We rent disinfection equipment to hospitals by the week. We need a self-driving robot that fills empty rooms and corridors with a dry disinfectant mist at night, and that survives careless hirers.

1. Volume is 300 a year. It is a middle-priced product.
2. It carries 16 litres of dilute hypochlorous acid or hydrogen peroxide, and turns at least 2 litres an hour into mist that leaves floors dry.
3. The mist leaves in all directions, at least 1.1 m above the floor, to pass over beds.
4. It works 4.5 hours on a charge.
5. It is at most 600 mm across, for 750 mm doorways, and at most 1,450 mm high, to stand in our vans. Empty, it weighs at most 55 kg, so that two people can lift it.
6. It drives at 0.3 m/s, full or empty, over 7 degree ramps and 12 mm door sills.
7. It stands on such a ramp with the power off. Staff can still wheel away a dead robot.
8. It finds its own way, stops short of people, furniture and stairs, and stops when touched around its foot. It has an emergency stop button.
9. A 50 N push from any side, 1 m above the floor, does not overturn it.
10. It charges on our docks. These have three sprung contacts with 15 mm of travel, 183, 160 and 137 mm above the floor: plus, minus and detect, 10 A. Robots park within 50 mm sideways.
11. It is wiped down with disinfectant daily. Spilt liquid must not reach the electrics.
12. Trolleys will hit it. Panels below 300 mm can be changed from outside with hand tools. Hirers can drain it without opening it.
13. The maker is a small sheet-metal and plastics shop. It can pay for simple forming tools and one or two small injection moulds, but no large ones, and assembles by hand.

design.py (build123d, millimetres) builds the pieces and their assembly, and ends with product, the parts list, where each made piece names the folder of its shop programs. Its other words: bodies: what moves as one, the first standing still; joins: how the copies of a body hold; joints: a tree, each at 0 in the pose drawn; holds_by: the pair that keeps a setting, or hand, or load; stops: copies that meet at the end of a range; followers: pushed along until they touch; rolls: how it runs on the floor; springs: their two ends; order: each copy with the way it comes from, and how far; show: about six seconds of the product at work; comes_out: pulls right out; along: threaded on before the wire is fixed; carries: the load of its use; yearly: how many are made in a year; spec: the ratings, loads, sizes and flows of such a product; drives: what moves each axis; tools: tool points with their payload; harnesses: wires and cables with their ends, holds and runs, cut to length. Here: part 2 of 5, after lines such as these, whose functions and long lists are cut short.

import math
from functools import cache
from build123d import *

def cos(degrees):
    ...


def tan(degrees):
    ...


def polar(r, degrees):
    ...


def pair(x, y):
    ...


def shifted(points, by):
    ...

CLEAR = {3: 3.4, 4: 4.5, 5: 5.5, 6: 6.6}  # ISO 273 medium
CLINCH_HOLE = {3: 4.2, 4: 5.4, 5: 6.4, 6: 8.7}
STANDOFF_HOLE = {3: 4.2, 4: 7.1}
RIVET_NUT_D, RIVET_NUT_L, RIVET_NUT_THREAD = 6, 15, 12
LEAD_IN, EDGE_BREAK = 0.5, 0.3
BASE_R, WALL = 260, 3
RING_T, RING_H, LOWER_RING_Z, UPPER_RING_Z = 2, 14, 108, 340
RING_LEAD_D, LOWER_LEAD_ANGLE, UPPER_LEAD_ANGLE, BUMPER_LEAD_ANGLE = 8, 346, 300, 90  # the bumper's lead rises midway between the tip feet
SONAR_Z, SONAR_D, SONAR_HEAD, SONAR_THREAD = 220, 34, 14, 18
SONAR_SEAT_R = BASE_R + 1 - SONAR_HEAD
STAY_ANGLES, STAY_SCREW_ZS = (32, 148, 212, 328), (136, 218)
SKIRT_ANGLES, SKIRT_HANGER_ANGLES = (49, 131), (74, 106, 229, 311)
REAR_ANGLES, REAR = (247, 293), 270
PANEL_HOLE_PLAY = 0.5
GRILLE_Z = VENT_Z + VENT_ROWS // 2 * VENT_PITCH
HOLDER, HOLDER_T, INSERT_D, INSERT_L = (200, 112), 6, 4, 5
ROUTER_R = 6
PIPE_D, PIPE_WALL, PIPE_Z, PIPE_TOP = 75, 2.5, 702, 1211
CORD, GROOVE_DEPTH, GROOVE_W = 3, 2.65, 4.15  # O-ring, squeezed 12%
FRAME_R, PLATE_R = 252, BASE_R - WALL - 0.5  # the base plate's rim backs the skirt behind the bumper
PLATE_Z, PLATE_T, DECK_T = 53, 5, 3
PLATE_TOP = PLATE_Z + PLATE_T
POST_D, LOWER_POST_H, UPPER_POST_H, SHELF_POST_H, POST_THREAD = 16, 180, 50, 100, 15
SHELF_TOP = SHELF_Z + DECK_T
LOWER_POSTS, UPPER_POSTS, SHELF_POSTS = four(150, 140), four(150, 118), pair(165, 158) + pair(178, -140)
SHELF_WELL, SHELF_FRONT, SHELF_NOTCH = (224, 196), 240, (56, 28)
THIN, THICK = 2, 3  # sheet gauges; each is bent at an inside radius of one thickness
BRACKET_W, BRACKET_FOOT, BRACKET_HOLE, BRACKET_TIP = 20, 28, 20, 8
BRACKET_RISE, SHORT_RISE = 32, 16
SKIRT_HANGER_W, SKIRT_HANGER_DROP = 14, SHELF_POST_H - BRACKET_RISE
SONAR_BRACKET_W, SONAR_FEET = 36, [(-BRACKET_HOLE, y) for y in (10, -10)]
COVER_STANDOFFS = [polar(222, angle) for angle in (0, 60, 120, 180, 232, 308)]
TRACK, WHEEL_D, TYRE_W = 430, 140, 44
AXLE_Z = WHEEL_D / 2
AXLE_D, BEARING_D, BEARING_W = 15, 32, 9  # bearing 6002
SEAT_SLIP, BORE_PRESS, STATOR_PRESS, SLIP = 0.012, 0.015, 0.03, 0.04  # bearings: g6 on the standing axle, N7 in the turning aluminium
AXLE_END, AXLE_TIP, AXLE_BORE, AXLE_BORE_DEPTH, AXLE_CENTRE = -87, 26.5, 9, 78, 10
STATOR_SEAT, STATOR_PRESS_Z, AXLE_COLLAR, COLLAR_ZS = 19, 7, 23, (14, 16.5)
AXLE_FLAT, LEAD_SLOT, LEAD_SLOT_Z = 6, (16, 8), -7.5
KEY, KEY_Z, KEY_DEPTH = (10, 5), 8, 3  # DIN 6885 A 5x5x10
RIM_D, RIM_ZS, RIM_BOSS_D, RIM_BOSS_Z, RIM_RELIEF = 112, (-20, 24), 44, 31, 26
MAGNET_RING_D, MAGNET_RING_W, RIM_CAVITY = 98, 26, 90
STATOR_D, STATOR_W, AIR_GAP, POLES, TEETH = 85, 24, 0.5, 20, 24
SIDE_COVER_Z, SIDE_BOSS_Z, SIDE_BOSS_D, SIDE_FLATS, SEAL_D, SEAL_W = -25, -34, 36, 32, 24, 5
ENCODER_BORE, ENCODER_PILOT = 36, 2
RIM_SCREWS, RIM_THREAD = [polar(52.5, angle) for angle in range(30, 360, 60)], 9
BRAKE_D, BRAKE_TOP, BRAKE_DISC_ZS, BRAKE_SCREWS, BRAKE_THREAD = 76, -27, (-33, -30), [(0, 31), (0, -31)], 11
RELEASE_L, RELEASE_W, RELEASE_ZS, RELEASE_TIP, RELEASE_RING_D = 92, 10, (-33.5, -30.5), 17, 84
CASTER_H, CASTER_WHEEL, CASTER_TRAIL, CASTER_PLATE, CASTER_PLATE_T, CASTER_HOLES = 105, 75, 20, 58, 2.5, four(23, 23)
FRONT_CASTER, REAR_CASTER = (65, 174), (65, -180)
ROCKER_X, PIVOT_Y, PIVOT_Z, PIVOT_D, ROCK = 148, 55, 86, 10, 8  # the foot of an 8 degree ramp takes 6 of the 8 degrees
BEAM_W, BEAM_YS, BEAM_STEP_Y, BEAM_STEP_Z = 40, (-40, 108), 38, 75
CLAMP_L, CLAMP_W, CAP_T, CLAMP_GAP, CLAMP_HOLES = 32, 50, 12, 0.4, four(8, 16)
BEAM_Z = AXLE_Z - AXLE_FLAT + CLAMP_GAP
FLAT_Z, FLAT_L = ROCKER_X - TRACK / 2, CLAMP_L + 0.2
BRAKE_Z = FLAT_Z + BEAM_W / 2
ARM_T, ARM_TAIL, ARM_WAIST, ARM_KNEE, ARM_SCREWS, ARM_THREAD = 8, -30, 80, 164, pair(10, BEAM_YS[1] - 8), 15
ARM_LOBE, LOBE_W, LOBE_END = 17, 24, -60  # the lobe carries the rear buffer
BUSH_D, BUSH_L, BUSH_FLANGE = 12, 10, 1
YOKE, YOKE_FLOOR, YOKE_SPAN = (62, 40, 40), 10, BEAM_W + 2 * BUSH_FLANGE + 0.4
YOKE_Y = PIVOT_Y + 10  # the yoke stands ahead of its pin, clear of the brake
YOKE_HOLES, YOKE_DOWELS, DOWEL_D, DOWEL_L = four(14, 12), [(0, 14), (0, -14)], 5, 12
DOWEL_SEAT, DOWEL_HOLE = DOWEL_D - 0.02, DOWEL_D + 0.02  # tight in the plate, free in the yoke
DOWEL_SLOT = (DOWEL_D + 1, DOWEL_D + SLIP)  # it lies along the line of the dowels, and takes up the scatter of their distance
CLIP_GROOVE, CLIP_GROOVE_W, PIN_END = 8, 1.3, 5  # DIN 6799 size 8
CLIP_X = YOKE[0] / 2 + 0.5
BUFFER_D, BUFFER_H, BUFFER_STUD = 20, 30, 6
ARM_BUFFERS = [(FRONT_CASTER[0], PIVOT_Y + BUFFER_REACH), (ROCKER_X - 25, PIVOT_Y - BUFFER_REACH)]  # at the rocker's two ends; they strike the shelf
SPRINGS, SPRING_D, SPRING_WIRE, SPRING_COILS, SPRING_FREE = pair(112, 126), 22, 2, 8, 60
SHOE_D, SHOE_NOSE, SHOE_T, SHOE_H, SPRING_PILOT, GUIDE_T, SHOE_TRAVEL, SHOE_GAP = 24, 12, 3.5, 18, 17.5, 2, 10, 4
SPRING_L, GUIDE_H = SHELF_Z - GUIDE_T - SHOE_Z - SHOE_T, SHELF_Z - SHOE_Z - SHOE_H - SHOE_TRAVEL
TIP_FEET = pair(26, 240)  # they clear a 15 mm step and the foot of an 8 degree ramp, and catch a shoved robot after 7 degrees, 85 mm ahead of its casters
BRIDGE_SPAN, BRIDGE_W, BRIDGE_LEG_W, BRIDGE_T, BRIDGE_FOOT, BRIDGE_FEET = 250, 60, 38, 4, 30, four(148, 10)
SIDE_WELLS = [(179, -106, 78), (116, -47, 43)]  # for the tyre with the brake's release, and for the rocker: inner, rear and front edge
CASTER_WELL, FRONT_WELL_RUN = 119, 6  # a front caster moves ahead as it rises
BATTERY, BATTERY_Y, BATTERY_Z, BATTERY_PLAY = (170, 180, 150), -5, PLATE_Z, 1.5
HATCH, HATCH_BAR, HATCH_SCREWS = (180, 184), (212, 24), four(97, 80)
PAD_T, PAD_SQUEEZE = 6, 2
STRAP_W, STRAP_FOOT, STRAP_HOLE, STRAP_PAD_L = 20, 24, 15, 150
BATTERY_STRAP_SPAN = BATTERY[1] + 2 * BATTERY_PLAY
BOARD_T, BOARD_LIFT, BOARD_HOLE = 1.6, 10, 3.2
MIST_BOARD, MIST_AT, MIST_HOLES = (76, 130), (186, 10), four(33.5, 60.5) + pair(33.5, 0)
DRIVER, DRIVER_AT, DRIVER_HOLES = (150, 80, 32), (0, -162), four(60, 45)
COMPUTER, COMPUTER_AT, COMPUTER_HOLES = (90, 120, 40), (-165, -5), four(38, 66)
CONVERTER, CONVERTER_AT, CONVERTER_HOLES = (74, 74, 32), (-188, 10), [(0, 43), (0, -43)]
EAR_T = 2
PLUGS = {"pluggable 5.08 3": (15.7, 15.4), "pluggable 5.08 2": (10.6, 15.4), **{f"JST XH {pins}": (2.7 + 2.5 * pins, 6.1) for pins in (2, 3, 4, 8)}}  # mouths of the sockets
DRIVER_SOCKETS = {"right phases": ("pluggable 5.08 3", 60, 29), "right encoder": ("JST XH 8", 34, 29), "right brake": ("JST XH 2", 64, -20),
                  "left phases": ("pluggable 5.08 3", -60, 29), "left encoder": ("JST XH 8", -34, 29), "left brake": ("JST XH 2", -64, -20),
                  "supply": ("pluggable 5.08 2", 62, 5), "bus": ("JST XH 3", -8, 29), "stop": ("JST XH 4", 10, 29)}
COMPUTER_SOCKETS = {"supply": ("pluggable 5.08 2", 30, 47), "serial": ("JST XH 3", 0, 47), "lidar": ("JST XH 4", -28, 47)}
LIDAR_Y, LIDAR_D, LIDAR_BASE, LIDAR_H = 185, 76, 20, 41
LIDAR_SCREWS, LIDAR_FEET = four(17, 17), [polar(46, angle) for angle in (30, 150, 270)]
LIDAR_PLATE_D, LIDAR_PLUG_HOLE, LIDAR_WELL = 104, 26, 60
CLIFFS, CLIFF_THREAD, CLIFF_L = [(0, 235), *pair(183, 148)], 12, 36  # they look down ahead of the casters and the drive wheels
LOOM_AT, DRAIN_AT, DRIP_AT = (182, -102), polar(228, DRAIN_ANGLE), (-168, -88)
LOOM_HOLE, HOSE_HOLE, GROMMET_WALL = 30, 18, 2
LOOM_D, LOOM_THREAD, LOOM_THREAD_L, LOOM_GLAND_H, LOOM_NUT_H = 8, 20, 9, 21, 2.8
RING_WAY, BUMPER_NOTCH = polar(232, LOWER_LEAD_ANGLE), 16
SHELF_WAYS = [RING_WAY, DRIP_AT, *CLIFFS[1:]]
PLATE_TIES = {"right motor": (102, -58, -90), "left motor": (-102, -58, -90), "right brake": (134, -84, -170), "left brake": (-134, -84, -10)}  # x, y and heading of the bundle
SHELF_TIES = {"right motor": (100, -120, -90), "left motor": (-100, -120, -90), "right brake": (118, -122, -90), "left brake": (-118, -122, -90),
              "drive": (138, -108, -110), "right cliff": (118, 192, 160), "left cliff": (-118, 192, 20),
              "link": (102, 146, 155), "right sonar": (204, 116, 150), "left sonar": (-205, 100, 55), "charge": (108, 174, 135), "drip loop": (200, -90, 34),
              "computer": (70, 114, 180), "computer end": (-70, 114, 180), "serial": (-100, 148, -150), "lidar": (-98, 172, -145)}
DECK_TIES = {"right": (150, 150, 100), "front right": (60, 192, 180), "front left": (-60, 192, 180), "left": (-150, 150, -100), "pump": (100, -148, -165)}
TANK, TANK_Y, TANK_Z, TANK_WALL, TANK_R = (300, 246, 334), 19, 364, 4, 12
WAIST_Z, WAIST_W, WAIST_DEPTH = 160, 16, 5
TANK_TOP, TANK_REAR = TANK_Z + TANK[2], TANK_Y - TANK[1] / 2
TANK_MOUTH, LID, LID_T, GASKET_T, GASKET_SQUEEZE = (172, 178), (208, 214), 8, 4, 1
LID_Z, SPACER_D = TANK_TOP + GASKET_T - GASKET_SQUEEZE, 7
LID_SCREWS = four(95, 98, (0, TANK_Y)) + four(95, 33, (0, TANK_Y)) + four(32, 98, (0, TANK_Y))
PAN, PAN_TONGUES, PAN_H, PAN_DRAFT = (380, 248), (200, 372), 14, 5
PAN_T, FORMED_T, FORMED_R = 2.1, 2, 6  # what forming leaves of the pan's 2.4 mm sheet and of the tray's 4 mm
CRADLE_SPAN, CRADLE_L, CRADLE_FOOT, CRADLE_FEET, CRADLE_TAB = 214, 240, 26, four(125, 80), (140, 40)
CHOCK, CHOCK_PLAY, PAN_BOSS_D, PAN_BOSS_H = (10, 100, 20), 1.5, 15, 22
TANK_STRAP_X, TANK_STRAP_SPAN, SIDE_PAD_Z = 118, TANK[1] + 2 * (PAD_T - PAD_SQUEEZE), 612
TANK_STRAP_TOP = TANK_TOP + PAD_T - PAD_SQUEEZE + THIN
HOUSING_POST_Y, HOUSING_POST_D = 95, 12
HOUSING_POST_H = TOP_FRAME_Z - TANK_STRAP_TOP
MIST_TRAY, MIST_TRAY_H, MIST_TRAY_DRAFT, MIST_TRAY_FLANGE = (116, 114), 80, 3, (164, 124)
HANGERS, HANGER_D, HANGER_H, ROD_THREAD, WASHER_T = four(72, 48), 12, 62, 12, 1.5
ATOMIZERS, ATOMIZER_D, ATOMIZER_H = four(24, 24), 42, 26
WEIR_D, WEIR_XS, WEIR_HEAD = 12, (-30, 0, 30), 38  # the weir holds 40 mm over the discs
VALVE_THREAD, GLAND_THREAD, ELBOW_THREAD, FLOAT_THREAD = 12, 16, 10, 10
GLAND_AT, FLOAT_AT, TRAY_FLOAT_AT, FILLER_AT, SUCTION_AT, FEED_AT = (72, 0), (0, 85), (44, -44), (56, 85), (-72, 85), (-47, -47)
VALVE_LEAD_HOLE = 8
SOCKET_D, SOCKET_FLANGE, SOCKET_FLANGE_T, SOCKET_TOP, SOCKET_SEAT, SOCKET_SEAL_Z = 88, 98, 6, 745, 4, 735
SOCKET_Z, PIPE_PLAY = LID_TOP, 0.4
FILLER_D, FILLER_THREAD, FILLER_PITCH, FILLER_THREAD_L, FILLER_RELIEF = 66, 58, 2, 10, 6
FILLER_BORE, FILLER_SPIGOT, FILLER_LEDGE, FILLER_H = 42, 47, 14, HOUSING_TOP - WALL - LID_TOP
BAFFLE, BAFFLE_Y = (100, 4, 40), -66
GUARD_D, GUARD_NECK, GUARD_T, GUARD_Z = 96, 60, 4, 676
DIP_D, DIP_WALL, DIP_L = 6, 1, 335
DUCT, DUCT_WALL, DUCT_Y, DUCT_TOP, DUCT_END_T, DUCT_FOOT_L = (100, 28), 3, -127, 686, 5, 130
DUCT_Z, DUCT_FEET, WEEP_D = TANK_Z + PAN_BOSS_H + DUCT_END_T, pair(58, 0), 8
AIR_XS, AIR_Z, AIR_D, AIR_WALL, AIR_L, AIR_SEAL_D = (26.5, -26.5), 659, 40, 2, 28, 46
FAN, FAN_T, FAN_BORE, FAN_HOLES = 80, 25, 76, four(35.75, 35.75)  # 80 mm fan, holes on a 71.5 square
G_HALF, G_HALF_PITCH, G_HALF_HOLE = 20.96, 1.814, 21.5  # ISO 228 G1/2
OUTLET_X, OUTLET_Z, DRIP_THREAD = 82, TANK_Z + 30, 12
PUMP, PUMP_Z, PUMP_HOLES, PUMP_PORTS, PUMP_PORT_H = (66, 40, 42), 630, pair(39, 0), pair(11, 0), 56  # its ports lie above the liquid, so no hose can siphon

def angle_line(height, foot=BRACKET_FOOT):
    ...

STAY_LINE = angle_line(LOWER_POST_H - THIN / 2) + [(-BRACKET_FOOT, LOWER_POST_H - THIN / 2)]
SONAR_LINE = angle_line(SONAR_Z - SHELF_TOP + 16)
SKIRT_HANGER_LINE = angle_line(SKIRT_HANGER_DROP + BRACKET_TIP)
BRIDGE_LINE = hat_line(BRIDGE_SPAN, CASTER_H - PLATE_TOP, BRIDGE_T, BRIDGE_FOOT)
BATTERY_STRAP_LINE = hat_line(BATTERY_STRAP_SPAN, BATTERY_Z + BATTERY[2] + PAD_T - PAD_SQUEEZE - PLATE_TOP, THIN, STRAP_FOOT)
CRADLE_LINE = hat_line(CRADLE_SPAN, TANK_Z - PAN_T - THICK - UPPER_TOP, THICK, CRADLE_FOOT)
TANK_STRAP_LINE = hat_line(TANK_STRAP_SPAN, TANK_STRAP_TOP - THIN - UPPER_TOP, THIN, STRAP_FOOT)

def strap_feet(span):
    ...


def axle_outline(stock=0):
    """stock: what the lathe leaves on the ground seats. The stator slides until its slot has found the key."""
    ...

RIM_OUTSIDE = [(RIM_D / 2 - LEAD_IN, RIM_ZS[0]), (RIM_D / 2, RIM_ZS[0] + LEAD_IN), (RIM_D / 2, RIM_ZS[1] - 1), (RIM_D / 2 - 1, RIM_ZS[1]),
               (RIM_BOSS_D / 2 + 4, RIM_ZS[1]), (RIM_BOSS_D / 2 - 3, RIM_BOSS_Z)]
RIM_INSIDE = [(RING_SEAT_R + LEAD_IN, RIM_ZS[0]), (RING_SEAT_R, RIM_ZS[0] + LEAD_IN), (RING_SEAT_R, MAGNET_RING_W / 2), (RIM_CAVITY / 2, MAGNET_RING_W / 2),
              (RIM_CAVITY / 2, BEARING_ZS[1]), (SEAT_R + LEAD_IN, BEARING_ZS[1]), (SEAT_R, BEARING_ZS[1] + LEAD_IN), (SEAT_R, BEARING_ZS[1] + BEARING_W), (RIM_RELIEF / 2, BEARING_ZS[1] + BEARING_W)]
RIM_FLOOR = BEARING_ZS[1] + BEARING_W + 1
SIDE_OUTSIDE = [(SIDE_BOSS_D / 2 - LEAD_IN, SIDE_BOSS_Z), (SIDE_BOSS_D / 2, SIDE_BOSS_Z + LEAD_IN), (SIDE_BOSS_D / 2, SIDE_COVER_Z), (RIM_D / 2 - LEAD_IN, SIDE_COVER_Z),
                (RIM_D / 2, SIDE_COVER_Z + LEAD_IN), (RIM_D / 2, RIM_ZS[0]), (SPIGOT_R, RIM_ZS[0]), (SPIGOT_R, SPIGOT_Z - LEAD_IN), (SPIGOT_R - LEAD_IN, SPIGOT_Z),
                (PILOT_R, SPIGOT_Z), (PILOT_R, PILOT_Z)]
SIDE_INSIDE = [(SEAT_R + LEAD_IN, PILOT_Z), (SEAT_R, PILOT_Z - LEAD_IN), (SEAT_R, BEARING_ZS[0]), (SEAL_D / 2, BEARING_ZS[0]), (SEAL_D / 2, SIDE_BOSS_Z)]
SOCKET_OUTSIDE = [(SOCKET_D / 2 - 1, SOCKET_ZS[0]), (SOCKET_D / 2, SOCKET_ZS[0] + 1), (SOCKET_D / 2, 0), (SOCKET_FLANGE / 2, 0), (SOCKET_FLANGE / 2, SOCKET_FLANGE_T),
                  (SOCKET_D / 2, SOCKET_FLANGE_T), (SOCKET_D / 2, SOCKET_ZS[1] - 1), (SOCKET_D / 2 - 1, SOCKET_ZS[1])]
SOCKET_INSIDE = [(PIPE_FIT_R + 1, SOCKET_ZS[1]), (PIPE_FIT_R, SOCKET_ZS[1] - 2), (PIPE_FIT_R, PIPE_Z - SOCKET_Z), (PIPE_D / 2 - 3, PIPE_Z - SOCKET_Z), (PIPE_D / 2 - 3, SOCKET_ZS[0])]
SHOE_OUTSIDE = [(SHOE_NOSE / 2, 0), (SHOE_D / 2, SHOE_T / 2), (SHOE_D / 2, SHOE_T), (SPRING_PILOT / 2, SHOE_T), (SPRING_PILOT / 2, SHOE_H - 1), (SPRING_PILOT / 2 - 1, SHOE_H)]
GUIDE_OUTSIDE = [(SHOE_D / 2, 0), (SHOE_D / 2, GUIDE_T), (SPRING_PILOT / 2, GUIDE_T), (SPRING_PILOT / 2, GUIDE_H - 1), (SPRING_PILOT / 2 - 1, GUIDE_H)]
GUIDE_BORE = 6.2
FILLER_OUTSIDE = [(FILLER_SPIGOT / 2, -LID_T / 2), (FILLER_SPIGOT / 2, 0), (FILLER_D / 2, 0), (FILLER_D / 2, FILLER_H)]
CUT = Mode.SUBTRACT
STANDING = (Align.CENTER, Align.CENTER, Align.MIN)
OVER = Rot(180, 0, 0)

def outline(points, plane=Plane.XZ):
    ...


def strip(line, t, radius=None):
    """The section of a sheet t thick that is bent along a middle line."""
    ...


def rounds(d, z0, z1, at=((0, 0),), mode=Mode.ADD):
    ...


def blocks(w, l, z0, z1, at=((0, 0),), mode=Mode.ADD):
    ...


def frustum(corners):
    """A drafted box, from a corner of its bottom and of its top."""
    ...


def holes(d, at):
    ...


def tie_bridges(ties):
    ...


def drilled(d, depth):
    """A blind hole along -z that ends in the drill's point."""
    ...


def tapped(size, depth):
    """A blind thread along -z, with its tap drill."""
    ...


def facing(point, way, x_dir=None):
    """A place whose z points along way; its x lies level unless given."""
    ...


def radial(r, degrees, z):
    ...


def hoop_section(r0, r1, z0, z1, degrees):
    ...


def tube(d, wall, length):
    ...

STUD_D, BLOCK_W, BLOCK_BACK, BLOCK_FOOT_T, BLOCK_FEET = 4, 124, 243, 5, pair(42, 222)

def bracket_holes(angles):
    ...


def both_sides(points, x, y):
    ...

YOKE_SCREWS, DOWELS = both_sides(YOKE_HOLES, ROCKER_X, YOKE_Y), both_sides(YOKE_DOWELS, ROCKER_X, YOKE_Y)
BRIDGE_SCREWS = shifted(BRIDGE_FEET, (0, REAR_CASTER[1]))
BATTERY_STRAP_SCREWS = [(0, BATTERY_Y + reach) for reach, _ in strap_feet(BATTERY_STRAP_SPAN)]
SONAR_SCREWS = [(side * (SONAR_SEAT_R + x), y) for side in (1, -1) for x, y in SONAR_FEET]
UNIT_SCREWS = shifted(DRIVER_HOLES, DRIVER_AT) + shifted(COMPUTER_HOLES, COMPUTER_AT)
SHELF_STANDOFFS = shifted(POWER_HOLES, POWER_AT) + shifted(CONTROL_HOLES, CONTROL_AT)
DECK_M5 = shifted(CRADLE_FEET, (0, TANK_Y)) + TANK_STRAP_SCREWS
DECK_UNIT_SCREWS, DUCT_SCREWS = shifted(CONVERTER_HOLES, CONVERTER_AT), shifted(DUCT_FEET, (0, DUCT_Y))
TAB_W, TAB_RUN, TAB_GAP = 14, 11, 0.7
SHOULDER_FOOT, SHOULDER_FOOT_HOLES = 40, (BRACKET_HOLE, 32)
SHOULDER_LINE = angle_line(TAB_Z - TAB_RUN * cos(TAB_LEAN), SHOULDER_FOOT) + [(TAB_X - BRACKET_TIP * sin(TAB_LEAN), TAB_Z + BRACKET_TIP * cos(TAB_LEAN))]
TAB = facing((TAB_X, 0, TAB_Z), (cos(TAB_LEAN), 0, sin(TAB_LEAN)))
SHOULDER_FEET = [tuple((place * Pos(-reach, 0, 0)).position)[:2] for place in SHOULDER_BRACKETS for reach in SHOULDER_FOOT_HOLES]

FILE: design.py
def make_base_plate():
    """Its rim is closed round the casters and takes the bumper's load. The wheels draw out sideways from their open wells. Dowels set the rockers parallel."""
    with BuildPart() as plate:
        with BuildSketch():
            Circle(PLATE_R)
            for x, rear, front in SIDE_WELLS:
                with Locations(*pair(PLATE_R, (rear + front) / 2)):
                    RectangleRounded(2 * (PLATE_R - x), front - rear, 8, mode=CUT)
            with Locations((0, BATTERY_Y)):
                RectangleRounded(BATTERY[0] + 2 * BATTERY_PLAY, BATTERY[1] + 2 * BATTERY_PLAY, 7, mode=CUT)
            with Locations(*pair(FRONT_CASTER[0], FRONT_CASTER[1] + FRONT_WELL_RUN / 2)):
                SlotCenterToCenter(FRONT_WELL_RUN, CASTER_WELL, rotation=90, mode=CUT)
            holes(CASTER_WELL, pair(*REAR_CASTER))
            holes(BUMPER_NOTCH, [polar(PLATE_R, BUMPER_LEAD_ANGLE)])
            holes(6, TIP_FEET)
            holes(CLEAR[6], LOWER_POSTS)
            holes(CLEAR[5], YOKE_SCREWS)
            holes(CLEAR[4], SHELF_POSTS + bracket_holes(STAY_ANGLES + SKIRT_ANGLES))
            holes(5, BRIDGE_SCREWS + BATTERY_STRAP_SCREWS + shifted(HATCH_SCREWS, (0, BATTERY_Y)))
            holes(DOWEL_SEAT, DOWELS)
            holes(CLIFF_THREAD + PANEL_HOLE_PLAY, CLIFFS)
            holes(DRIP_THREAD + PANEL_HOLE_PLAY, [DRIP_AT])
            tie_bridges(PLATE_TIES)
        extrude(amount=PLATE_T)
    return plate.part


def make_shelf():
    with BuildPart() as shelf:
        with BuildSketch():
            Circle(SONAR_SEAT_R + 2)
            with Locations((0, SHELF_FRONT)):
                Rectangle(FRAME_R, FRAME_R, align=(Align.CENTER, Align.MIN), mode=CUT)
                RectangleRounded(SHELF_NOTCH[0], 2 * SHELF_NOTCH[1], 6, mode=CUT)
            with Locations((0, BATTERY_Y)):
                RectangleRounded(*SHELF_WELL, 8, mode=CUT)
            holes(POST_D + 2, LOWER_POSTS)
            holes(CLEAR[6], SPRINGS)
            holes(CLEAR[4], SHELF_POSTS + SONAR_SCREWS + bracket_holes(SKIRT_HANGER_ANGLES))
            holes(CLINCH_HOLE[4], UNIT_SCREWS + BLOCK_FEET)
            holes(STANDOFF_HOLE[3], SHELF_STANDOFFS)
            holes(HOSE_HOLE, SHELF_WAYS)
            tie_bridges(SHELF_TIES)
        extrude(amount=DECK_T)
    return shelf.part


def make_middle_deck():
    with BuildPart() as deck:
        with BuildSketch():
            Circle(FRAME_R)
            holes(CLEAR[6], LOWER_POSTS + UPPER_POSTS)
            holes(CLEAR[4], bracket_holes((*STAY_ANGLES, *REAR_ANGLES, REAR)))
            holes(STANDOFF_HOLE[4], COVER_STANDOFFS)
            holes(LIDAR_WELL, [(0, LIDAR_Y)])
            holes(CLINCH_HOLE[3], shifted(LIDAR_FEET, (0, LIDAR_Y)))
            holes(LOOM_HOLE, [LOOM_AT])
            holes(HOSE_HOLE, [DRIP_AT])
        extrude(amount=DECK_T)
    return deck.part


def make_upper_deck():
    with BuildPart() as deck:
        with BuildSketch():
            Circle(FRAME_R + 4)
            holes(CLEAR[6], UPPER_POSTS)
            holes(CLEAR[4], SHOULDER_FEET)
            holes(CLINCH_HOLE[5], DECK_M5)
            holes(CLINCH_HOLE[4], DECK_UNIT_SCREWS)
            holes(STANDOFF_HOLE[3], shifted(MIST_HOLES, MIST_AT))
            holes(LOOM_HOLE, [LOOM_AT])
            holes(HOSE_HOLE, [DRIP_AT])
            holes(G_HALF_HOLE, [DRAIN_AT])
            tie_bridges(DECK_TIES)
        extrude(amount=DECK_T)
    return deck.part


def make_lidar_plate():
    with BuildPart() as plate:
        with BuildSketch():
            Circle(LIDAR_PLATE_D / 2)
            holes(LIDAR_PLUG_HOLE, [(0, 0)])
            holes(CLEAR[3], LIDAR_SCREWS + LIDAR_FEET)
        extrude(amount=DECK_T)
    return plate.part


def post(d, height, size, depth):
    """A round post, tapped at both ends."""
    thread = tapped(size, depth)
    with BuildPart() as piece:
        rounds(d, 0, height)
        chamfer(piece.edges().filter_by(GeomType.CIRCLE), LEAD_IN)
        with Locations(Pos(0, 0, height), OVER):
            add(thread, mode=CUT)
    return piece.part


def make_lower_post():
    return post(POST_D, LOWER_POST_H, 6, POST_THREAD)


def make_upper_post():
    return post(POST_D, UPPER_POST_H, 6, POST_THREAD)


def make_housing_post():
    return post(HOUSING_POST_D, HOUSING_POST_H, 4, ROD_THREAD)


def make_hanger():
    return post(HANGER_D, HANGER_H, 4, ROD_THREAD)


def web_nut(z):
    return facing((-THIN, 0, z), (-1, 0, 0))


# Seats of the clinch nuts, on the inner faces of the brackets
FOOT_NUT = Pos(-BRACKET_HOLE, 0, THIN)
STAY_NUTS = [FOOT_NUT, Pos(-BRACKET_HOLE, 0, LOWER_POST_H - THIN) * OVER, *[web_nut(z - PLATE_TOP) for z in STAY_SCREW_ZS]]
COVER_NUTS, SHORT_NUTS, SKIRT_HANGER_NUTS = ([FOOT_NUT, web_nut(z)] for z in (BRACKET_RISE, SHORT_RISE, SKIRT_HANGER_DROP))
SHOULDER_NUTS = [*[Pos(-reach, 0, THIN) for reach in SHOULDER_FOOT_HOLES], TAB * Pos(0, 0, -THIN / 2) * OVER]
SONAR_NUTS = [Pos(x, y, THIN) for x, y in SONAR_FEET]


def bracket(line, nuts, width=BRACKET_W):
    with BuildPart() as piece:
        extrude(strip(line, THIN), width / 2, both=True)
        with Locations(*nuts):
            rounds(CLINCH_HOLE[4], -2 * THIN, THIN, mode=CUT)
    return piece.part


def make_cover_stay():
    return bracket(STAY_LINE, STAY_NUTS)


def make_cover_bracket():
    return bracket(angle_line(BRACKET_RISE + BRACKET_TIP), COVER_NUTS)


def make_short_bracket():
    return bracket(angle_line(SHORT_RISE + BRACKET_TIP), SHORT_NUTS)


def make_skirt_hanger():
    return bracket(SKIRT_HANGER_LINE, SKIRT_HANGER_NUTS, SKIRT_HANGER_W)


def make_shoulder_bracket():
    return bracket(SHOULDER_LINE, SHOULDER_NUTS, TAB_W)


def make_sonar_bracket():
    angle = bracket(SONAR_LINE, SONAR_NUTS, SONAR_BRACKET_W)
    with BuildPart() as piece:
        add(angle)
        with Locations(radial(0, 0, SONAR_Z - SHELF_TOP)):
            Cylinder((SONAR_THREAD + PANEL_HOLE_PLAY) / 2, 3 * THIN, mode=CUT)
    return piece.part


def make_battery_hatch():
    with BuildPart() as hatch:
        with BuildSketch():
            Rectangle(*HATCH)
            with GridLocations(0, HATCH[1] - HATCH_BAR[1], 1, 2):
                RectangleRounded(*HATCH_BAR, 6)
            holes(CLEAR[5], HATCH_SCREWS)
        extrude(amount=THICK)
    return hatch.part


def make_strap_pad():
    with BuildPart() as pad:
        with BuildSketch():
            RectangleRounded(STRAP_PAD_L, STRAP_W, 2)
        extrude(amount=PAD_T)
    return pad.part


def make_battery_strap():
    with BuildPart() as strap:
        extrude(strip(BATTERY_STRAP_LINE, THIN), STRAP_W, both=True)
        rounds(CLEAR[5], 0, THIN, strap_feet(BATTERY_STRAP_SPAN), CUT)
    return strap.part


# ======== Drive wheels
def make_axle():
    """It stands still in its clamp. The leads enter by the slot and leave by the bore."""
    bore = drilled(AXLE_BORE, AXLE_BORE_DEPTH)
    with BuildPart() as axle:
        revolve(outline([(0, AXLE_END), *axle_outline(), (0, AXLE_TIP)]), Axis.Z)
        with Locations(Pos(0, 0, AXLE_END) * OVER):
            add(bore, mode=CUT)
        with Locations((0, 0, AXLE_END)):
            Cone(AXLE_CENTRE / 2, 0, AXLE_CENTRE / 2 / tan(30), align=STANDING, mode=CUT)
        blocks(AXLE_D, AXLE_D, FLAT_Z - FLAT_L / 2, FLAT_Z + FLAT_L / 2, [(AXLE_FLAT + AXLE_D / 2, 0)], CUT)
        for slot, z, floor in ((LEAD_SLOT, LEAD_SLOT_Z, 0), (KEY, KEY_Z, STATOR_SEAT / 2 - KEY_DEPTH)):
            with BuildSketch(Plane.YZ.offset(floor)):
                with Locations((0, z)):
                    SlotOverall(*slot, rotation=90)
            extrude(amount=AXLE_D, mode=CUT)
    return axle.part


def make_wheel_drum():
    thread = tapped(3, RIM_THREAD)
    with BuildPart() as drum:
        revolve(outline([*RIM_OUTSIDE, (0, RIM_BOSS_Z), (0, RIM_FLOOR), (RIM_RELIEF / 2, RIM_FLOOR), *RIM_INSIDE[::-1]]), Axis.Z)
        with Locations(*[Pos(x, y, RIM_ZS[0]) * OVER for x, y in RIM_SCREWS]):
            add(thread, mode=CUT)
    return drum.part


def make_side_cover():
    """Two flats on its boss drive the brake's disc; a pilot inside centres the encoder's ring."""
    with BuildPart() as cover:
        revolve(outline(SIDE_OUTSIDE + SIDE_INSIDE), Axis.Z)
        blocks(SIDE_BOSS_D, SIDE_BOSS_D, SIDE_BOSS_Z, BRAKE_TOP, pair((SIDE_FLATS + SIDE_BOSS_D) / 2, 0), CUT)
        rounds(CLEAR[3], SIDE_COVER_Z, RIM_ZS[0], RIM_SCREWS, CUT)
    return cover.part


BEAM_BORES = [(AXLE_D, 0, AXLE_Z), (BUSH_D, PIVOT_Y, PIVOT_Z)]


def make_axle_block():
    """The rocker's beam; y and z are the robot's. The axle's bore is open below, where the cap bears on the flat."""
    thread, (rear, front) = tapped(6, ARM_THREAD), BEAM_YS
    side = outline([(rear, BEAM_Z), (BEAM_STEP_Y, BEAM_Z), (BEAM_STEP_Y, BEAM_STEP_Z), (front, BEAM_STEP_Z), (front, CASTER_H), (rear, CASTER_H)], Plane.YZ)
    with BuildPart() as block:
        extrude(side, BEAM_W / 2, both=True)
        for d, y, z in BEAM_BORES:
            with Locations(*[facing((way * (BEAM_W / 2 - LEAD_IN), y, z), (way, 0, 0)) for way in (1, -1)]):
                Cylinder(d / 2, BEAM_W, mode=CUT)
                Cone(d / 2, d / 2 + LEAD_IN, LEAD_IN, align=STANDING, mode=CUT)
        with Locations(*[facing((0, y, AXLE_Z), (1, 0, 0)) for _, y in BRAKE_SCREWS]):
            Cylinder(CLEAR[4] / 2, BEAM_W, mode=CUT)
        rounds(CLEAR[6], BEAM_Z, CASTER_H, CLAMP_HOLES, CUT)
        with Locations(*[(x, y, CASTER_H) for x, y in ARM_SCREWS]):
            add(thread, mode=CUT)
    return block.part


def make_axle_cap():
    with BuildPart() as cap:
        blocks(CLAMP_L, CLAMP_W, 0, CAP_T)
        rounds(6, 0, CAP_T, CLAMP_HOLES, CUT)
    return cap.part


# ======== Caster mounts
def make_caster_bridge():
    """It carries both rear casters. Its legs are narrower, to pass the posts and the skirt."""
    knee, leg, foot = REAR_CASTER[0] + CASTER_PLATE / 2, BRIDGE_SPAN / 2 - 4 * BRIDGE_T, BRIDGE_SPAN
    waste = outline([(knee, BRIDGE_W / 2), (leg, BRIDGE_LEG_W / 2), (foot, BRIDGE_LEG_W / 2), (foot, BRIDGE_W / 2)], Plane.XY)
    with BuildPart() as bridge:
        extrude(strip(BRIDGE_LINE, BRIDGE_T), BRIDGE_W / 2, both=True)
        with BuildSketch():
            add(waste)
            mirror(about=Plane.XZ)
            mirror(about=Plane.YZ)
        extrude(amount=CASTER_H, both=True, mode=CUT)
        rounds(CLEAR[5], 0, BRIDGE_T, BRIDGE_FEET, CUT)
        rounds(CLINCH_HOLE[5], 0, CASTER_H, both_sides(CASTER_HOLES, REAR_CASTER[0], 0), CUT)
    return bridge.part

def make_arm_yoke():
    """The clevis in which a rocker swings. The front dowel places it; the rear one, in a slot, sets its heading."""
    with BuildPart() as yoke:
        Box(*YOKE, align=STANDING)
        blocks(YOKE_SPAN, YOKE[1], YOKE_FLOOR, YOKE[2], mode=CUT)
        rounds(5, 0, YOKE_FLOOR, YOKE_HOLES, CUT)
        rounds(DOWEL_HOLE, 0, YOKE_FLOOR, YOKE_DOWELS[:1], CUT)
        with BuildSketch():
            with Locations(YOKE_DOWELS[1]):
                SlotOverall(*DOWEL_SLOT, rotation=90)
        extrude(amount=YOKE_FLOOR, mode=CUT)
        with Locations(facing((0, PIVOT_Y - YOKE_Y, PIVOT_Z - PLATE_TOP), (1, 0, 0))):
            Cylinder(PIVOT_D / 2, YOKE[0], mode=CUT)
    return yoke.part


def make_caster_arm():
    """It lies on the beam and reaches in to the front caster. x and y are the robot's; the left one is turned over."""
    (x, y), half, inner, outer = FRONT_CASTER, CASTER_PLATE / 2 + 2, ROCKER_X - BEAM_W / 2, ROCKER_X + BEAM_W / 2
    lobe = inner - ARM_LOBE
    plan = outline([(lobe, LOBE_END), (lobe + LOBE_W, LOBE_END), (ROCKER_X, ARM_TAIL), (outer, ARM_TAIL), (outer, BEAM_YS[1]), (x + half, ARM_KNEE),
                    (x + half, y + half), (x - half, y + half), (x - half, y - half), (inner, ARM_WAIST), (inner, ARM_LOBE), (lobe, 0)], Plane.XY)
    with BuildPart() as arm:
        with BuildSketch() as flat:
            add(plan)
            fillet(flat.vertices(), 6)
            holes(CLEAR[6], shifted(CLAMP_HOLES + ARM_SCREWS, (ROCKER_X, 0)))
            holes(5, shifted(CASTER_HOLES, FRONT_CASTER))
            holes(6, ARM_BUFFERS)
        extrude(amount=ARM_T)
    return arm.part


def make_pivot_pin():
    with BuildPart() as pin:
        rounds(PIVOT_D - SLIP, -CLIP_X - PIN_END, CLIP_X + PIN_END)
        chamfer(pin.edges().filter_by(GeomType.CIRCLE), LEAD_IN)
        for z in (CLIP_X, -CLIP_X - CLIP_GROOVE_W):
            revolve(hoop_section(CLIP_GROOVE / 2, PIVOT_D, z, z + CLIP_GROOVE_W, 0), Axis.Z, mode=CUT)
    return pin.part


def make_rocker_spring():
    return tube(SPRING_D, SPRING_WIRE, SPRING_L)


def make_spring_shoe():
    """It hangs on its screw and bears on the caster arm."""
    with BuildPart() as shoe:
        revolve(outline([(0, 0), *SHOE_OUTSIDE, (0, SHOE_H)]), Axis.Z)
        rounds(6, 0, SHOE_H, mode=CUT)
    return shoe.part


def make_spring_guide():
    """It seats the spring under the shelf and guides the screw's plain shank."""
    with BuildPart() as guide:
        revolve(outline([(0, 0), *GUIDE_OUTSIDE, (0, GUIDE_H)]), Axis.Z)
        rounds(GUIDE_BORE, 0, GUIDE_H, mode=CUT)
    return guide.part


# ======== Tank and mist unit
PAN_SCREWS, PAN_OUTLET = shifted(DUCT_SCREWS, (0, -TANK_Y)), shifted([DRIP_AT], (0, -TANK_Y))


def make_cradle():
    """A tab at the rear carries the air duct."""
    with BuildPart() as cradle:
        extrude(strip(CRADLE_LINE, THICK), CRADLE_L / 2, both=True)
        with BuildSketch(Plane.XY.offset(CRADLE_LINE[2][1])):
            with Locations((0, -CRADLE_L / 2)):
                RectangleRounded(CRADLE_TAB[0], 2 * CRADLE_TAB[1], 6)
        extrude(amount=THICK / 2, both=True)
        rounds(CLEAR[5], 0, THICK, CRADLE_FEET, CUT)
        rounds(CLINCH_HOLE[4], 0, TANK_Z, PAN_SCREWS, CUT)
    return cradle.part


def make_tank_strap():
    with BuildPart() as strap:
        extrude(strip(TANK_STRAP_LINE, THIN), STRAP_W / 2, both=True)
        rounds(CLEAR[5], 0, THIN, strap_feet(TANK_STRAP_SPAN), CUT)
        rounds(CLEAR[4], 0, TANK_STRAP_TOP, pair(HOUSING_POST_Y, 0), CUT)
    return strap.part


def basin(mouth, depth, draft, grow=0):
    """The room in a formed tray whose floor is at z = 0; grow gives its outside."""
    with BuildPart() as room:
        frustum([(*[size / 2 + grow - (depth - z) * tan(draft) for size in mouth], z) for z in (-grow, depth)])
        fillet([edge for edge in room.edges() if edge.center().Z < depth - 1], FORMED_R + grow)
    return room.part


def pan_room(grow=0, top=PAN_H):
    """A cross, whose floor is at z = 0; grow gives the pan's outside."""
    wider = 2 * (grow + (top - PAN_H) * tan(PAN_DRAFT))
    with BuildPart() as room:
        with BuildSketch(Plane.XY.offset(top)) as mouth:
            for w, l in (PAN, PAN_TONGUES):
                RectangleRounded(w + wider, l + wider, 2 * FORMED_R + wider / 2)
            fillet(mouth.vertices().sort_by_distance((0, 0, 0))[:4], FORMED_R - wider / 2)
        extrude(amount=-top - grow, taper=PAN_DRAFT)
        fillet(room.edges().group_by(Axis.Z)[0], FORMED_R + grow)
    return room.part


def make_drip_pan():
    """It reaches out between the straps, under the housing's side walls, the tank's outlet, the duct and the pump."""
    outside, inside = pan_room(PAN_T), pan_room()
    with BuildPart() as pan:
        add(outside)
        add(inside, mode=CUT)
        rounds(DRIP_THREAD + PANEL_HOLE_PLAY, -PAN_T, 0, PAN_OUTLET, CUT)
        rounds(CLEAR[4], -PAN_T, 0, PAN_SCREWS, CUT)
    return pan.part


def make_pan_boss():
    """It lifts the duct's screw hole above the pan's rim."""
    return make_spacer(CLEAR[4], PAN_BOSS_D, PAN_BOSS_H)


def make_pan_chock():
    """Four keep the tank in the middle of the pan, and two the pan on its cradle."""
    with BuildPart() as chock:
        Box(*CHOCK, align=STANDING)
    return chock.part


WEIR_Z = ATOMIZER_H + WEIR_HEAD + WEIR_D / 2


def make_mist_tray():
    outside, inside = basin(MIST_TRAY, MIST_TRAY_H, MIST_TRAY_DRAFT, FORMED_T), basin(MIST_TRAY, MIST_TRAY_H, MIST_TRAY_DRAFT)
    with BuildPart() as tray:
        add(outside)
        blocks(*MIST_TRAY_FLANGE, MIST_TRAY_H - FORMED_T, MIST_TRAY_H)
        add(inside, mode=CUT)
        rounds(CLEAR[4], 0, MIST_TRAY_H, HANGERS, CUT)
        rounds(VALVE_LEAD_HOLE, 0, MIST_TRAY_H, [GLAND_AT], CUT)
        rounds(CLEAR[4], -FORMED_T, 0, ATOMIZERS, CUT)
        rounds(VALVE_THREAD + PANEL_HOLE_PLAY, -FORMED_T, 0, mode=CUT)
        with Locations(*[facing((x, 0, WEIR_Z), (0, 1, 0)) for x in WEIR_XS]):
            rounds(WEIR_D, 0, MIST_TRAY[1], mode=CUT)
    return tray.part


def tank_body(inset=0):
    """A waist stiffens its walls."""
    flat = WAIST_W / 2 + inset * tan(22.5)
    with BuildPart() as body:
        blocks(TANK[0] - 2 * inset, TANK[1] - 2 * inset, inset, TANK[2] - inset, [(0, TANK_Y)])
        fillet(body.edges(), TANK_R - inset)
        blocks(*TANK[:2], WAIST_Z - flat - WAIST_DEPTH, WAIST_Z + flat + WAIST_DEPTH, [(0, TANK_Y)], CUT)
        for z, sunk in ((-flat - WAIST_DEPTH, inset), (-flat, inset + WAIST_DEPTH), (flat, inset + WAIST_DEPTH), (flat + WAIST_DEPTH, inset)):
            with BuildSketch(Plane((0, TANK_Y, WAIST_Z + z))):
                RectangleRounded(TANK[0] - 2 * sunk, TANK[1] - 2 * sunk, TANK_R - sunk)
        loft(ruled=True)
    return body.part


TANK_PORTS = [*[(x, AIR_Z - TANK_Z, AIR_SEAL_D) for x in AIR_XS], (OUTLET_X, OUTLET_Z - TANK_Z, G_HALF_HOLE)]


def make_tank():
    """16 litres stand 235 mm deep, 38 mm under the air inlets, which stay dry to a tilt of 15 degrees."""
    outside, inside = tank_body(), tank_body(TANK_WALL)
    with BuildPart() as tank:
        add(outside)
        add(inside, mode=CUT)
        with BuildSketch(Plane.XY.offset(TANK[2])):
            with Locations((0, TANK_Y)):
                RectangleRounded(*TANK_MOUTH, ROUTER_R)
            with Locations(*LID_SCREWS):
                Circle(RIVET_NUT_D / 2)
        extrude(amount=-TANK_WALL, mode=CUT)
        for x, z, d in TANK_PORTS:
            with Locations(facing((x, TANK_REAR, z), (0, 1, 0))):
                rounds(d, 0, TANK_WALL, mode=CUT)
    return tank.part


LID_OPENINGS = [((0, 0), SOCKET_D + 0.4), (FILLER_AT, FILLER_SPIGOT + 0.2)]


def make_tank_lid():
    with BuildPart() as lid:
        with BuildSketch():
            with Locations((0, TANK_Y)):
                RectangleRounded(*LID, LID_T)
            for at, d in LID_OPENINGS:
                holes(d, [at])
            holes(CLEAR[4], LID_SCREWS + HANGERS)
            holes(FLOAT_THREAD + PANEL_HOLE_PLAY, [FLOAT_AT, TRAY_FLOAT_AT])
            holes(ELBOW_THREAD, [SUCTION_AT, FEED_AT])
            holes(GLAND_THREAD, [GLAND_AT])
        extrude(amount=LID_T)
    return lid.part


def make_lid_gasket():
    """The spacers in its holes stop the lid at three quarters of its thickness."""
    with BuildPart() as gasket:
        with BuildSketch():
            with Locations((0, TANK_Y)):
                RectangleRounded(*LID, LID_T)
                RectangleRounded(*TANK_MOUTH, ROUTER_R, mode=CUT)
            holes(SPACER_D, LID_SCREWS)
        extrude(amount=GASKET_T)
    return gasket.part


def make_pipe_socket():
    low = SOCKET_SEAL_Z - SOCKET_Z - GROOVE_W / 2
    with BuildPart() as socket:
        revolve(outline(SOCKET_OUTSIDE + SOCKET_INSIDE), Axis.Z)
        rounds(PIPE_D + 2 * GROOVE_DEPTH, low, low + GROOVE_W, mode=CUT)
    return socket.part


def make_filler_neck():
    """It rises to the top panel. The strainer hangs on its ledge."""
    thread_end = FILLER_H - FILLER_THREAD_L
    with BuildPart() as neck:
        revolve(outline([*FILLER_OUTSIDE, (FILLER_BORE / 2, FILLER_H), (FILLER_BORE / 2, FILLER_OUTSIDE[0][1])]), Axis.Z)
        rounds(FILLER_THREAD - FILLER_PITCH, FILLER_LEDGE, FILLER_H, mode=CUT)
        rounds(FILLER_THREAD, thread_end, FILLER_H, mode=CUT)
        rounds(FILLER_THREAD + LEAD_IN, thread_end - FILLER_RELIEF, thread_end, mode=CUT)
    return neck.part


def make_baffle():
    with BuildPart() as baffle:
        blocks(*BAFFLE[:2], -BAFFLE[2], 0)
    return baffle.part


def guard_outline():
    with BuildSketch() as plan:
        Circle(GUARD_D / 2)
        Rectangle(GUARD_NECK, -BAFFLE_Y - BAFFLE[1] / 2, align=(Align.CENTER, Align.MAX))
        fillet(plan.vertices().group_by(Axis.Y)[1], ROUTER_R)
    return plan.sketch


def make_splash_guard():
    """The fountains strike it and rain back into the tray; only fog turns round its rim into the pipe."""
    plan = guard_outline()
    with BuildPart() as guard:
        extrude(plan, GUARD_T)
    return guard.part


def make_dip_tube():
    return tube(DIP_D, DIP_WALL, DIP_L)


def make_air_duct():
    """The fan blows in at the rear; the air leaves at the top, above the liquid."""
    with BuildPart() as duct:
        with BuildSketch():
            Rectangle(*DUCT)
            Rectangle(DUCT[0] - 2 * DUCT_WALL, DUCT[1] - 2 * DUCT_WALL, mode=CUT)
        extrude(amount=DUCT_TOP - DUCT_Z)
        with Locations(facing((0, 0, GRILLE_Z - DUCT_Z), (0, -1, 0))):
            rounds(FAN_BORE, 0, DUCT[1], mode=CUT)
            rounds(RIVET_NUT_D, 0, DUCT[1], FAN_HOLES, CUT)
        with Locations(*[facing((x, 0, AIR_Z - DUCT_Z), (0, 1, 0)) for x in AIR_XS]):
            rounds(AIR_HOLE, 0, DUCT[1], mode=CUT)
        with Locations(*[facing((0, 0, PUMP_Z - DUCT_Z + z), (-1, 0, 0)) for z, _ in PUMP_HOLES]):
            rounds(RIVET_NUT_D, 0, DUCT[0], mode=CUT)
    return duct.part


AIR_HOLE = AIR_D + 0.1


def make_duct_foot():
    """What slops or overflows into the duct weeps out into the pan."""
    with BuildPart() as foot:
        blocks(DUCT_FOOT_L, DUCT[1], 0, DUCT_END_T)
        rounds(CLEAR[4], 0, DUCT_END_T, DUCT_FEET, CUT)
        rounds(WEEP_D, 0, DUCT_END_T, mode=CUT)
    return foot.part


def make_duct_cap():
    with BuildPart() as cap:
        blocks(*DUCT, 0, DUCT_END_T)
    return cap.part


def make_air_stub():
    return tube(AIR_D, AIR_WALL, AIR_L)


# ======== Standard parts
def hexagon(flats, z0, z1, mode=Mode.ADD):
    extrude(outline([polar(flats / 2 / cos(30), angle) for angle in range(0, 360, 60)], Plane.XY.offset(z0)), z1 - z0, dir=(0, 0, 1), mode=mode)


@cache
def make_button_screw(size, length):
    """ISO 7380."""
    head, height, key = {3: (5.7, 1.65, 2), 4: (7.6, 2.2, 2.5), 5: (9.5, 2.75, 3), 6: (10.5, 3.3, 4)}[size]
    with BuildPart() as screw:
        with BuildSketch(Plane.XZ):
            with BuildLine():
                Polyline((0.62 * key, height), (0, height), (0, -length), (size / 2, -length), (size / 2, 0), (head / 2, 0), (head / 2, 0.15 * height))
                RadiusArc((head / 2, 0.15 * height), (0.62 * key, height), -0.55 * head)
            make_face()
        revolve(axis=Axis.Z)
        hexagon(key, 0.4 * height, height, CUT)
    return screw.part


@cache
def make_cap_screw(size, length):
    """ISO 4762."""
    head, key = {3: (5.5, 2.5), 4: (7, 3), 5: (8.5, 4), 6: (10, 5)}[size]
    with BuildPart() as screw:
        rounds(head, 0, size)
        rounds(size, -length, 0)
        hexagon(key, 0.45 * size, size, CUT)
    return screw.part


def make_countersunk_screw(length):
    """ISO 10642 M4."""
    with BuildPart() as screw:
        revolve(outline([(0, 0), (4.48, 0), (2, -2.48), (2, -length), (0, -length)]), Axis.Z)
        hexagon(2.5, -1.8, 0, CUT)
    return screw.part


def make_pin(d, z0, z1):
    """A dowel, set screw, clinch stud or disc magnet."""
    with BuildPart() as pin:
        rounds(d, z0, z1)
    return pin.part


def make_nut(size, flats, height):
    with BuildPart() as nut:
        hexagon(flats, 0, height)
        rounds(size, 0, height, mode=CUT)
    return nut.part


@cache
def make_clinch_nut(size):
    body, height = {3: (6.3, 1.5), 4: (7.9, 2), 5: (8.7, 2), 6: (11, 4)}[size]
    with BuildPart() as nut:
        rounds(body, 0, height)
        rounds(CLINCH_HOLE[size], -0.9, 0)
        rounds(size, -0.9, height, mode=CUT)
    return nut.part


def make_standoff(size, length):
    return tube(STANDOFF_HOLE[size], (STANDOFF_HOLE[size] - size) / 2, length)


def make_insert():
    with BuildPart() as insert:
        rounds(INSERT_D, -INSERT_L, 0)
        rounds(3, -INSERT_L, 0, mode=CUT)
    return insert.part


def make_rivet_nut():
    with BuildPart() as nut:
        rounds(RIVET_NUT_D, 0, RIVET_NUT_L)
        rounds(4, 0, RIVET_NUT_THREAD, mode=CUT)
    return nut.part


def make_spacer(bore, d, length):
    return tube(d, (d - bore) / 2, length)


def make_shelf_post():
    with BuildPart() as spacer:
        hexagon(8, 0, SHELF_POST_H)
        rounds(4, 0, 12, mode=CUT)
        rounds(4, SHELF_POST_H - 12, SHELF_POST_H, mode=CUT)
    return spacer.part


def make_e_clip():
    with BuildPart() as clip:
        rounds(16, 0, 1)
        rounds(CLIP_GROOVE, 0, 1, mode=CUT)
        blocks(10, 6.8, 0, 1, [(5, 0)], CUT)
    return clip.part


def make_o_ring(bore):
    with BuildPart() as ring:
        Torus((bore + CORD) / 2, CORD / 2)
    return ring.part


def make_grommet(hole, lip, panel=DECK_T, bore=None):
    with BuildPart() as grommet:
        rounds(hole + 2 * lip, -2, panel + 2)
        rounds(bore or hole - 2 * GROMMET_WALL, -2, panel + 2, mode=CUT)
        fillet(grommet.edges().filter_by(GeomType.CIRCLE), 1)
        revolve(hoop_section(hole / 2, hole, 0, panel, 0), Axis.Z, mode=CUT)
    return grommet.part


def make_loom_gland():
    """Drawn tight on the loom. z = 0 on the base cover."""
    with BuildPart() as gland:
        rounds(LOOM_THREAD + 3, 0, LOOM_GLAND_H)
        fillet(gland.edges().sort_by(Axis.Z)[-1], 5)
        hexagon(24, 0, 5)
        rounds(LOOM_THREAD, -LOOM_THREAD_L, 0)
        rounds(LOOM_D, -LOOM_THREAD_L, LOOM_GLAND_H, mode=CUT)
    return gland.part


def make_lead_boot():
    """It seals the axle's bore and grips the motor's leads. z = 0 on the axle's end."""
    with BuildPart() as boot:
        rounds(AXLE_BORE + 3, -3, 0)
        rounds(AXLE_BORE, 0, 8)
        with BuildSketch():
            SlotOverall(7.8, 4.2)
        extrude(amount=8, both=True, mode=CUT)
    return boot.part


def make_key():
    with BuildPart() as key:
        with BuildSketch(Plane.YZ):
            SlotOverall(KEY[0], KEY[1] + STATOR_PRESS, rotation=90)
        extrude(amount=KEY[1])
    return key.part


def make_inner_ring():
    return tube(20.4, (20.4 - AXLE_D) / 2, BEARING_W)


def make_outer_ring():
    return tube(BEARING_D, 5.6, BEARING_W)


def make_shaft_seal():
    lip = (AXLE_D - SLIP) / 2
    with BuildPart() as seal:
        revolve(outline([(SEAL_D / 2, 0), (SEAL_D / 2, SEAL_W), (SEAL_D / 2 - 1.5, SEAL_W), (SEAL_D / 2 - 1.5, 1.5), (lip + 1.5, 1.5), (lip + 1.5, SEAL_W - 1),
                         (lip, SEAL_W - 1), (lip, SEAL_W - 2), (lip + 0.5, 0)]), Axis.Z)
    return seal.part


def make_bush():
    with BuildPart() as bush:
        rounds(BUSH_D, -BUSH_L, 0)
        rounds(18, 0, BUSH_FLANGE)
        rounds(PIVOT_D + SLIP, -BUSH_L, BUSH_FLANGE, mode=CUT)
    return bush.part


def make_buffer():
    with BuildPart() as buffer:
        rounds(BUFFER_D, 0, BUFFER_H)
        rounds(6, -BUFFER_STUD, 0)
    return buffer.part


# ======== Bought units
YOKE_BORE, TOOTH_ROOT, TOOTH_W = 48, 29, 4
PEG_D, PEG_AT = 2, [(-26.5, 0)]


def make_stator():
    with BuildPart() as stator:
        with BuildSketch():
            Circle(STATOR_D / 2)
            Circle(STATOR_D / 2 - 2, mode=CUT)
            with PolarLocations(STATOR_D / 2, TEETH, 180 / TEETH):
                Rectangle(6, 2, mode=CUT)
            with PolarLocations(TOOTH_ROOT + 5.5, TEETH):
                Rectangle(13, TOOTH_W)
            Circle(TOOTH_ROOT)
        extrude(amount=STATOR_W / 2, both=True)
        rounds(YOKE_BORE, -STATOR_W / 2, KEY_Z - 6, mode=CUT)
        rounds(PEG_D + SLIP, -STATOR_W / 2, 3 - STATOR_W / 2, PEG_AT, CUT)
        rounds(30, STATOR_W / 2, COLLAR_ZS[0])
        rounds(STATOR_SEAT, 0, COLLAR_ZS[0], mode=CUT)
        blocks(4.6, KEY[1], 0, COLLAR_ZS[0], [(STATOR_SEAT / 2, 0)], CUT)
    return stator.part


def make_winding():
    with BuildPart() as winding:
        with PolarLocations(TOOTH_ROOT + 6, TEETH):
            Box(10, TOOTH_W + 3.4, STATOR_W + 6)
            Box(10, TOOTH_W, STATOR_W, mode=CUT)
        revolve(hoop_section(TOOTH_ROOT + 2, TOOTH_ROOT + 4, -STATOR_W / 2 - 2.5, -STATOR_W / 2 - 1, 0), Axis.Z)
    return winding.part


def make_magnet_ring():
    with BuildPart() as ring:
        with BuildSketch():
            Circle(MAGNET_RING_D / 2)
            Circle(STATOR_D / 2 + AIR_GAP, mode=CUT)
            with PolarLocations(STATOR_D / 2 + AIR_GAP, POLES):
                Rectangle(5, 1.5, mode=CUT)
        extrude(amount=MAGNET_RING_W / 2, both=True)
    return ring.part


def make_encoder_board():
    """A spigot centres it in the stator, and a peg sets its Hall sensors to the teeth."""
    with BuildPart() as board:
        rounds(2 * TOOTH_ROOT - 2, -BOARD_T, 0)
        rounds(34, -BOARD_T, 0, mode=CUT)
        rounds(YOKE_BORE - SLIP, 0, ENCODER_PILOT)
        rounds(YOKE_BORE - 2, 0, ENCODER_PILOT, mode=CUT)
        rounds(PEG_D, 0, ENCODER_PILOT, PEG_AT)
        blocks(5, 8, 0, 5, [(20, 0)])
    return board.part


def make_encoder_ring():
    return make_spacer(ENCODER_BORE, 48, 2.5)


def make_brake_body():
    low, high = BRAKE_DISC_ZS
    with BuildPart() as brake:
        rounds(BRAKE_D, BRAKE_Z, BRAKE_TOP)
        rounds(BRAKE_D, low - 0.1, high + 0.1, mode=CUT)
        rounds(6, low - 0.1, high + 0.1, [polar(BRAKE_D / 2 - 4, angle) for angle in (0, 120, 240)])
        rounds(SIDE_BOSS_D + 4, SIDE_BOSS_Z - 2, BRAKE_TOP, mode=CUT)
        rounds(AXLE_D + 1, BRAKE_Z, BRAKE_TOP, mode=CUT)
        rounds(4, BRAKE_Z, BRAKE_Z + BRAKE_THREAD, BRAKE_SCREWS, CUT)
    return brake.part


def make_brake_disc():
    low, high = BRAKE_DISC_ZS
    with BuildPart() as disc:
        rounds(BRAKE_D - 16, low, high)
        with BuildSketch(Plane.XY.offset(low)):
            Circle((SIDE_BOSS_D + SLIP) / 2)
            Rectangle(SIDE_FLATS + SLIP, BRAKE_D, mode=Mode.INTERSECT)
        extrude(amount=high - low, mode=CUT)
    return disc.part


def make_brake_release():
    """Its cam ring lifts the armature and latches past centre. The grip reaches out behind the tyre to just under the skirt."""
    with BuildPart() as lever:
        rounds(RELEASE_RING_D, *RELEASE_ZS)
        blocks(RELEASE_L, RELEASE_W, *RELEASE_ZS, [(RELEASE_L / 2, 0)])
        rounds(RELEASE_W, RELEASE_ZS[0], RELEASE_TIP, [(RELEASE_L, 0)])
        fillet(lever.edges().sort_by(Axis.Z)[-1], 3)
        rounds(BRAKE_D + 0.1, *RELEASE_ZS, mode=CUT)
    return lever.part


def make_tyre():
    with BuildPart() as tyre:
        rounds(WHEEL_D, -TYRE_W / 2, TYRE_W / 2)
        fillet(tyre.edges().filter_by(GeomType.CIRCLE), 8)
        rounds(RIM_D, -TYRE_W / 2, TYRE_W / 2, mode=CUT)
        rounds(RIM_D + 4, -TYRE_W / 2, RIM_ZS[0] + 1, mode=CUT)  # clear of the side cover
        for z in (-8, 6):
            revolve(hoop_section(WHEEL_D / 2 - 2, WHEEL_D, z, z + 2, 0), Axis.Z, mode=CUT)
    return tyre.part


CASTER_HUB = (0, -CASTER_TRAIL, CASTER_WHEEL / 2 - CASTER_H)


def make_caster_plate():
    with BuildPart() as plate:
        with BuildSketch():
            RectangleRounded(CASTER_PLATE, CASTER_PLATE, 5)
            holes(CLEAR[5], CASTER_HOLES)
        extrude(amount=-CASTER_PLATE_T)
        rounds(44, -8, 0)
        rounds(10, -14.1, 0)
        rounds(16, -16, -14.1)
    return plate.part


def make_caster_fork():
    _, y, z = CASTER_HUB
    with BuildPart() as fork:
        rounds(44, -14, -8)
        for x in (13.5, -13.5):
            extrude(outline([(16, -14), (-16, -14), (y - 9, z), (y - 5, z - 8), (y + 6, z - 8)], Plane.YZ.offset(x)), 1.25, both=True)
        with Locations(facing(CASTER_HUB, (1, 0, 0))):
            Cylinder(4, 34)
        rounds(10.1, -14, -8, mode=CUT)
    return fork.part


def make_caster_wheel():
    with BuildPart() as wheel:
        rounds(CASTER_WHEEL, -11, 11)
        fillet(wheel.edges().filter_by(GeomType.CIRCLE), 5)
        rounds(20, -12, 12)
        rounds(8.1, -12, 12, mode=CUT)
    return wheel.part


def make_battery():
    with BuildPart() as battery:
        Box(*BATTERY, align=STANDING)
        fillet(battery.edges().filter_by(Axis.Z), 6)
    return battery.part


def finned_case(size, screws, sockets=()):
    """A unit in a ribbed case, on a plate with mounting holes; its sockets face up."""
    w, l, h = size
    with BuildPart() as case:
        Box(w, l, h, align=STANDING)
        blocks(w, 2 * screws[0][1] + 10, 0, EAR_T)
        rounds(CLEAR[4], 0, EAR_T, screws, CUT)
        blocks(min(w, 90), 3, h - 4, h, [(0, -y) for y in range(-12, l // 2 - 15, 6)], CUT)
        for plug, x, y in sockets:
            blocks(*PLUGS[plug], h - 9, h, [(x, y)], CUT)
    return case.part


def make_motor_driver():
    return finned_case(DRIVER, DRIVER_HOLES, DRIVER_SOCKETS.values())


def make_converter():
    return finned_case(CONVERTER, CONVERTER_HOLES)


ANTENNA_AT, SMA, SMA_PITCH = (-34, -52), 6.35, 0.706  # 1/4-36 UNS


def make_computer():
    case = finned_case(COMPUTER, COMPUTER_HOLES, COMPUTER_SOCKETS.values())
    with BuildPart() as computer:
        add(case)
        rounds(SMA, COMPUTER[2], COMPUTER[2] + 6, [ANTENNA_AT])
    return computer.part


def make_antenna():
    with BuildPart() as antenna:
        rounds(10, 0, 32)
        fillet(antenna.edges().sort_by(Axis.Z)[-1], 3)
        rounds(SMA, 0, 7, mode=CUT)
    return antenna.part


def make_lidar_base():
    with BuildPart() as base:
        rounds(LIDAR_D, 0, LIDAR_BASE)
        rounds(20, LIDAR_BASE, LIDAR_BASE + 8)
        rounds(3, 0, 7, LIDAR_SCREWS, CUT)
        blocks(*PLUGS["JST XH 4"], 0, 6, mode=CUT)
    return base.part


def make_lidar_head():
    with BuildPart() as head:
        rounds(LIDAR_D - 4, LIDAR_BASE + 0.5, LIDAR_H)
        fillet(head.edges().sort_by(Axis.Z)[-1], 4)
        rounds(20.1, LIDAR_BASE, LIDAR_BASE + 8, mode=CUT)
        with Locations(facing((0, LIDAR_D / 2 - 8, LIDAR_BASE + 9), (0, 1, 0))):  # laser and lens
            rounds(10, 0, 8, pair(11, 0), CUT)
    return head.part


def make_sonar():
    with BuildPart() as sonar:
        rounds(SONAR_D, 0, SONAR_HEAD)
        fillet(sonar.edges().sort_by(Axis.Z)[-1], 1.5)
        rounds(20, SONAR_HEAD - 1.5, SONAR_HEAD, mode=CUT)
        rounds(SONAR_THREAD, -SONAR_BARREL, 0)
    return sonar.part


SONAR_BARREL, STOP_DEPTH, BUTTON_DEPTH, POT_DEPTH = 16, 36, 28, 9


def make_light_ring(draft):
    lean = RING_H / 2 * tan(draft)
    with BuildPart() as ring:
        revolve(outline([(BASE_R + lean, -RING_H / 2), (BASE_R + RING_T, -RING_H / 2), (BASE_R + RING_T, RING_H / 2), (BASE_R - lean, RING_H / 2)]), Axis.Z)
        fillet(ring.edges().filter_by(GeomType.CIRCLE).group_by(SortBy.RADIUS)[-1], 1.5)
    return ring.part
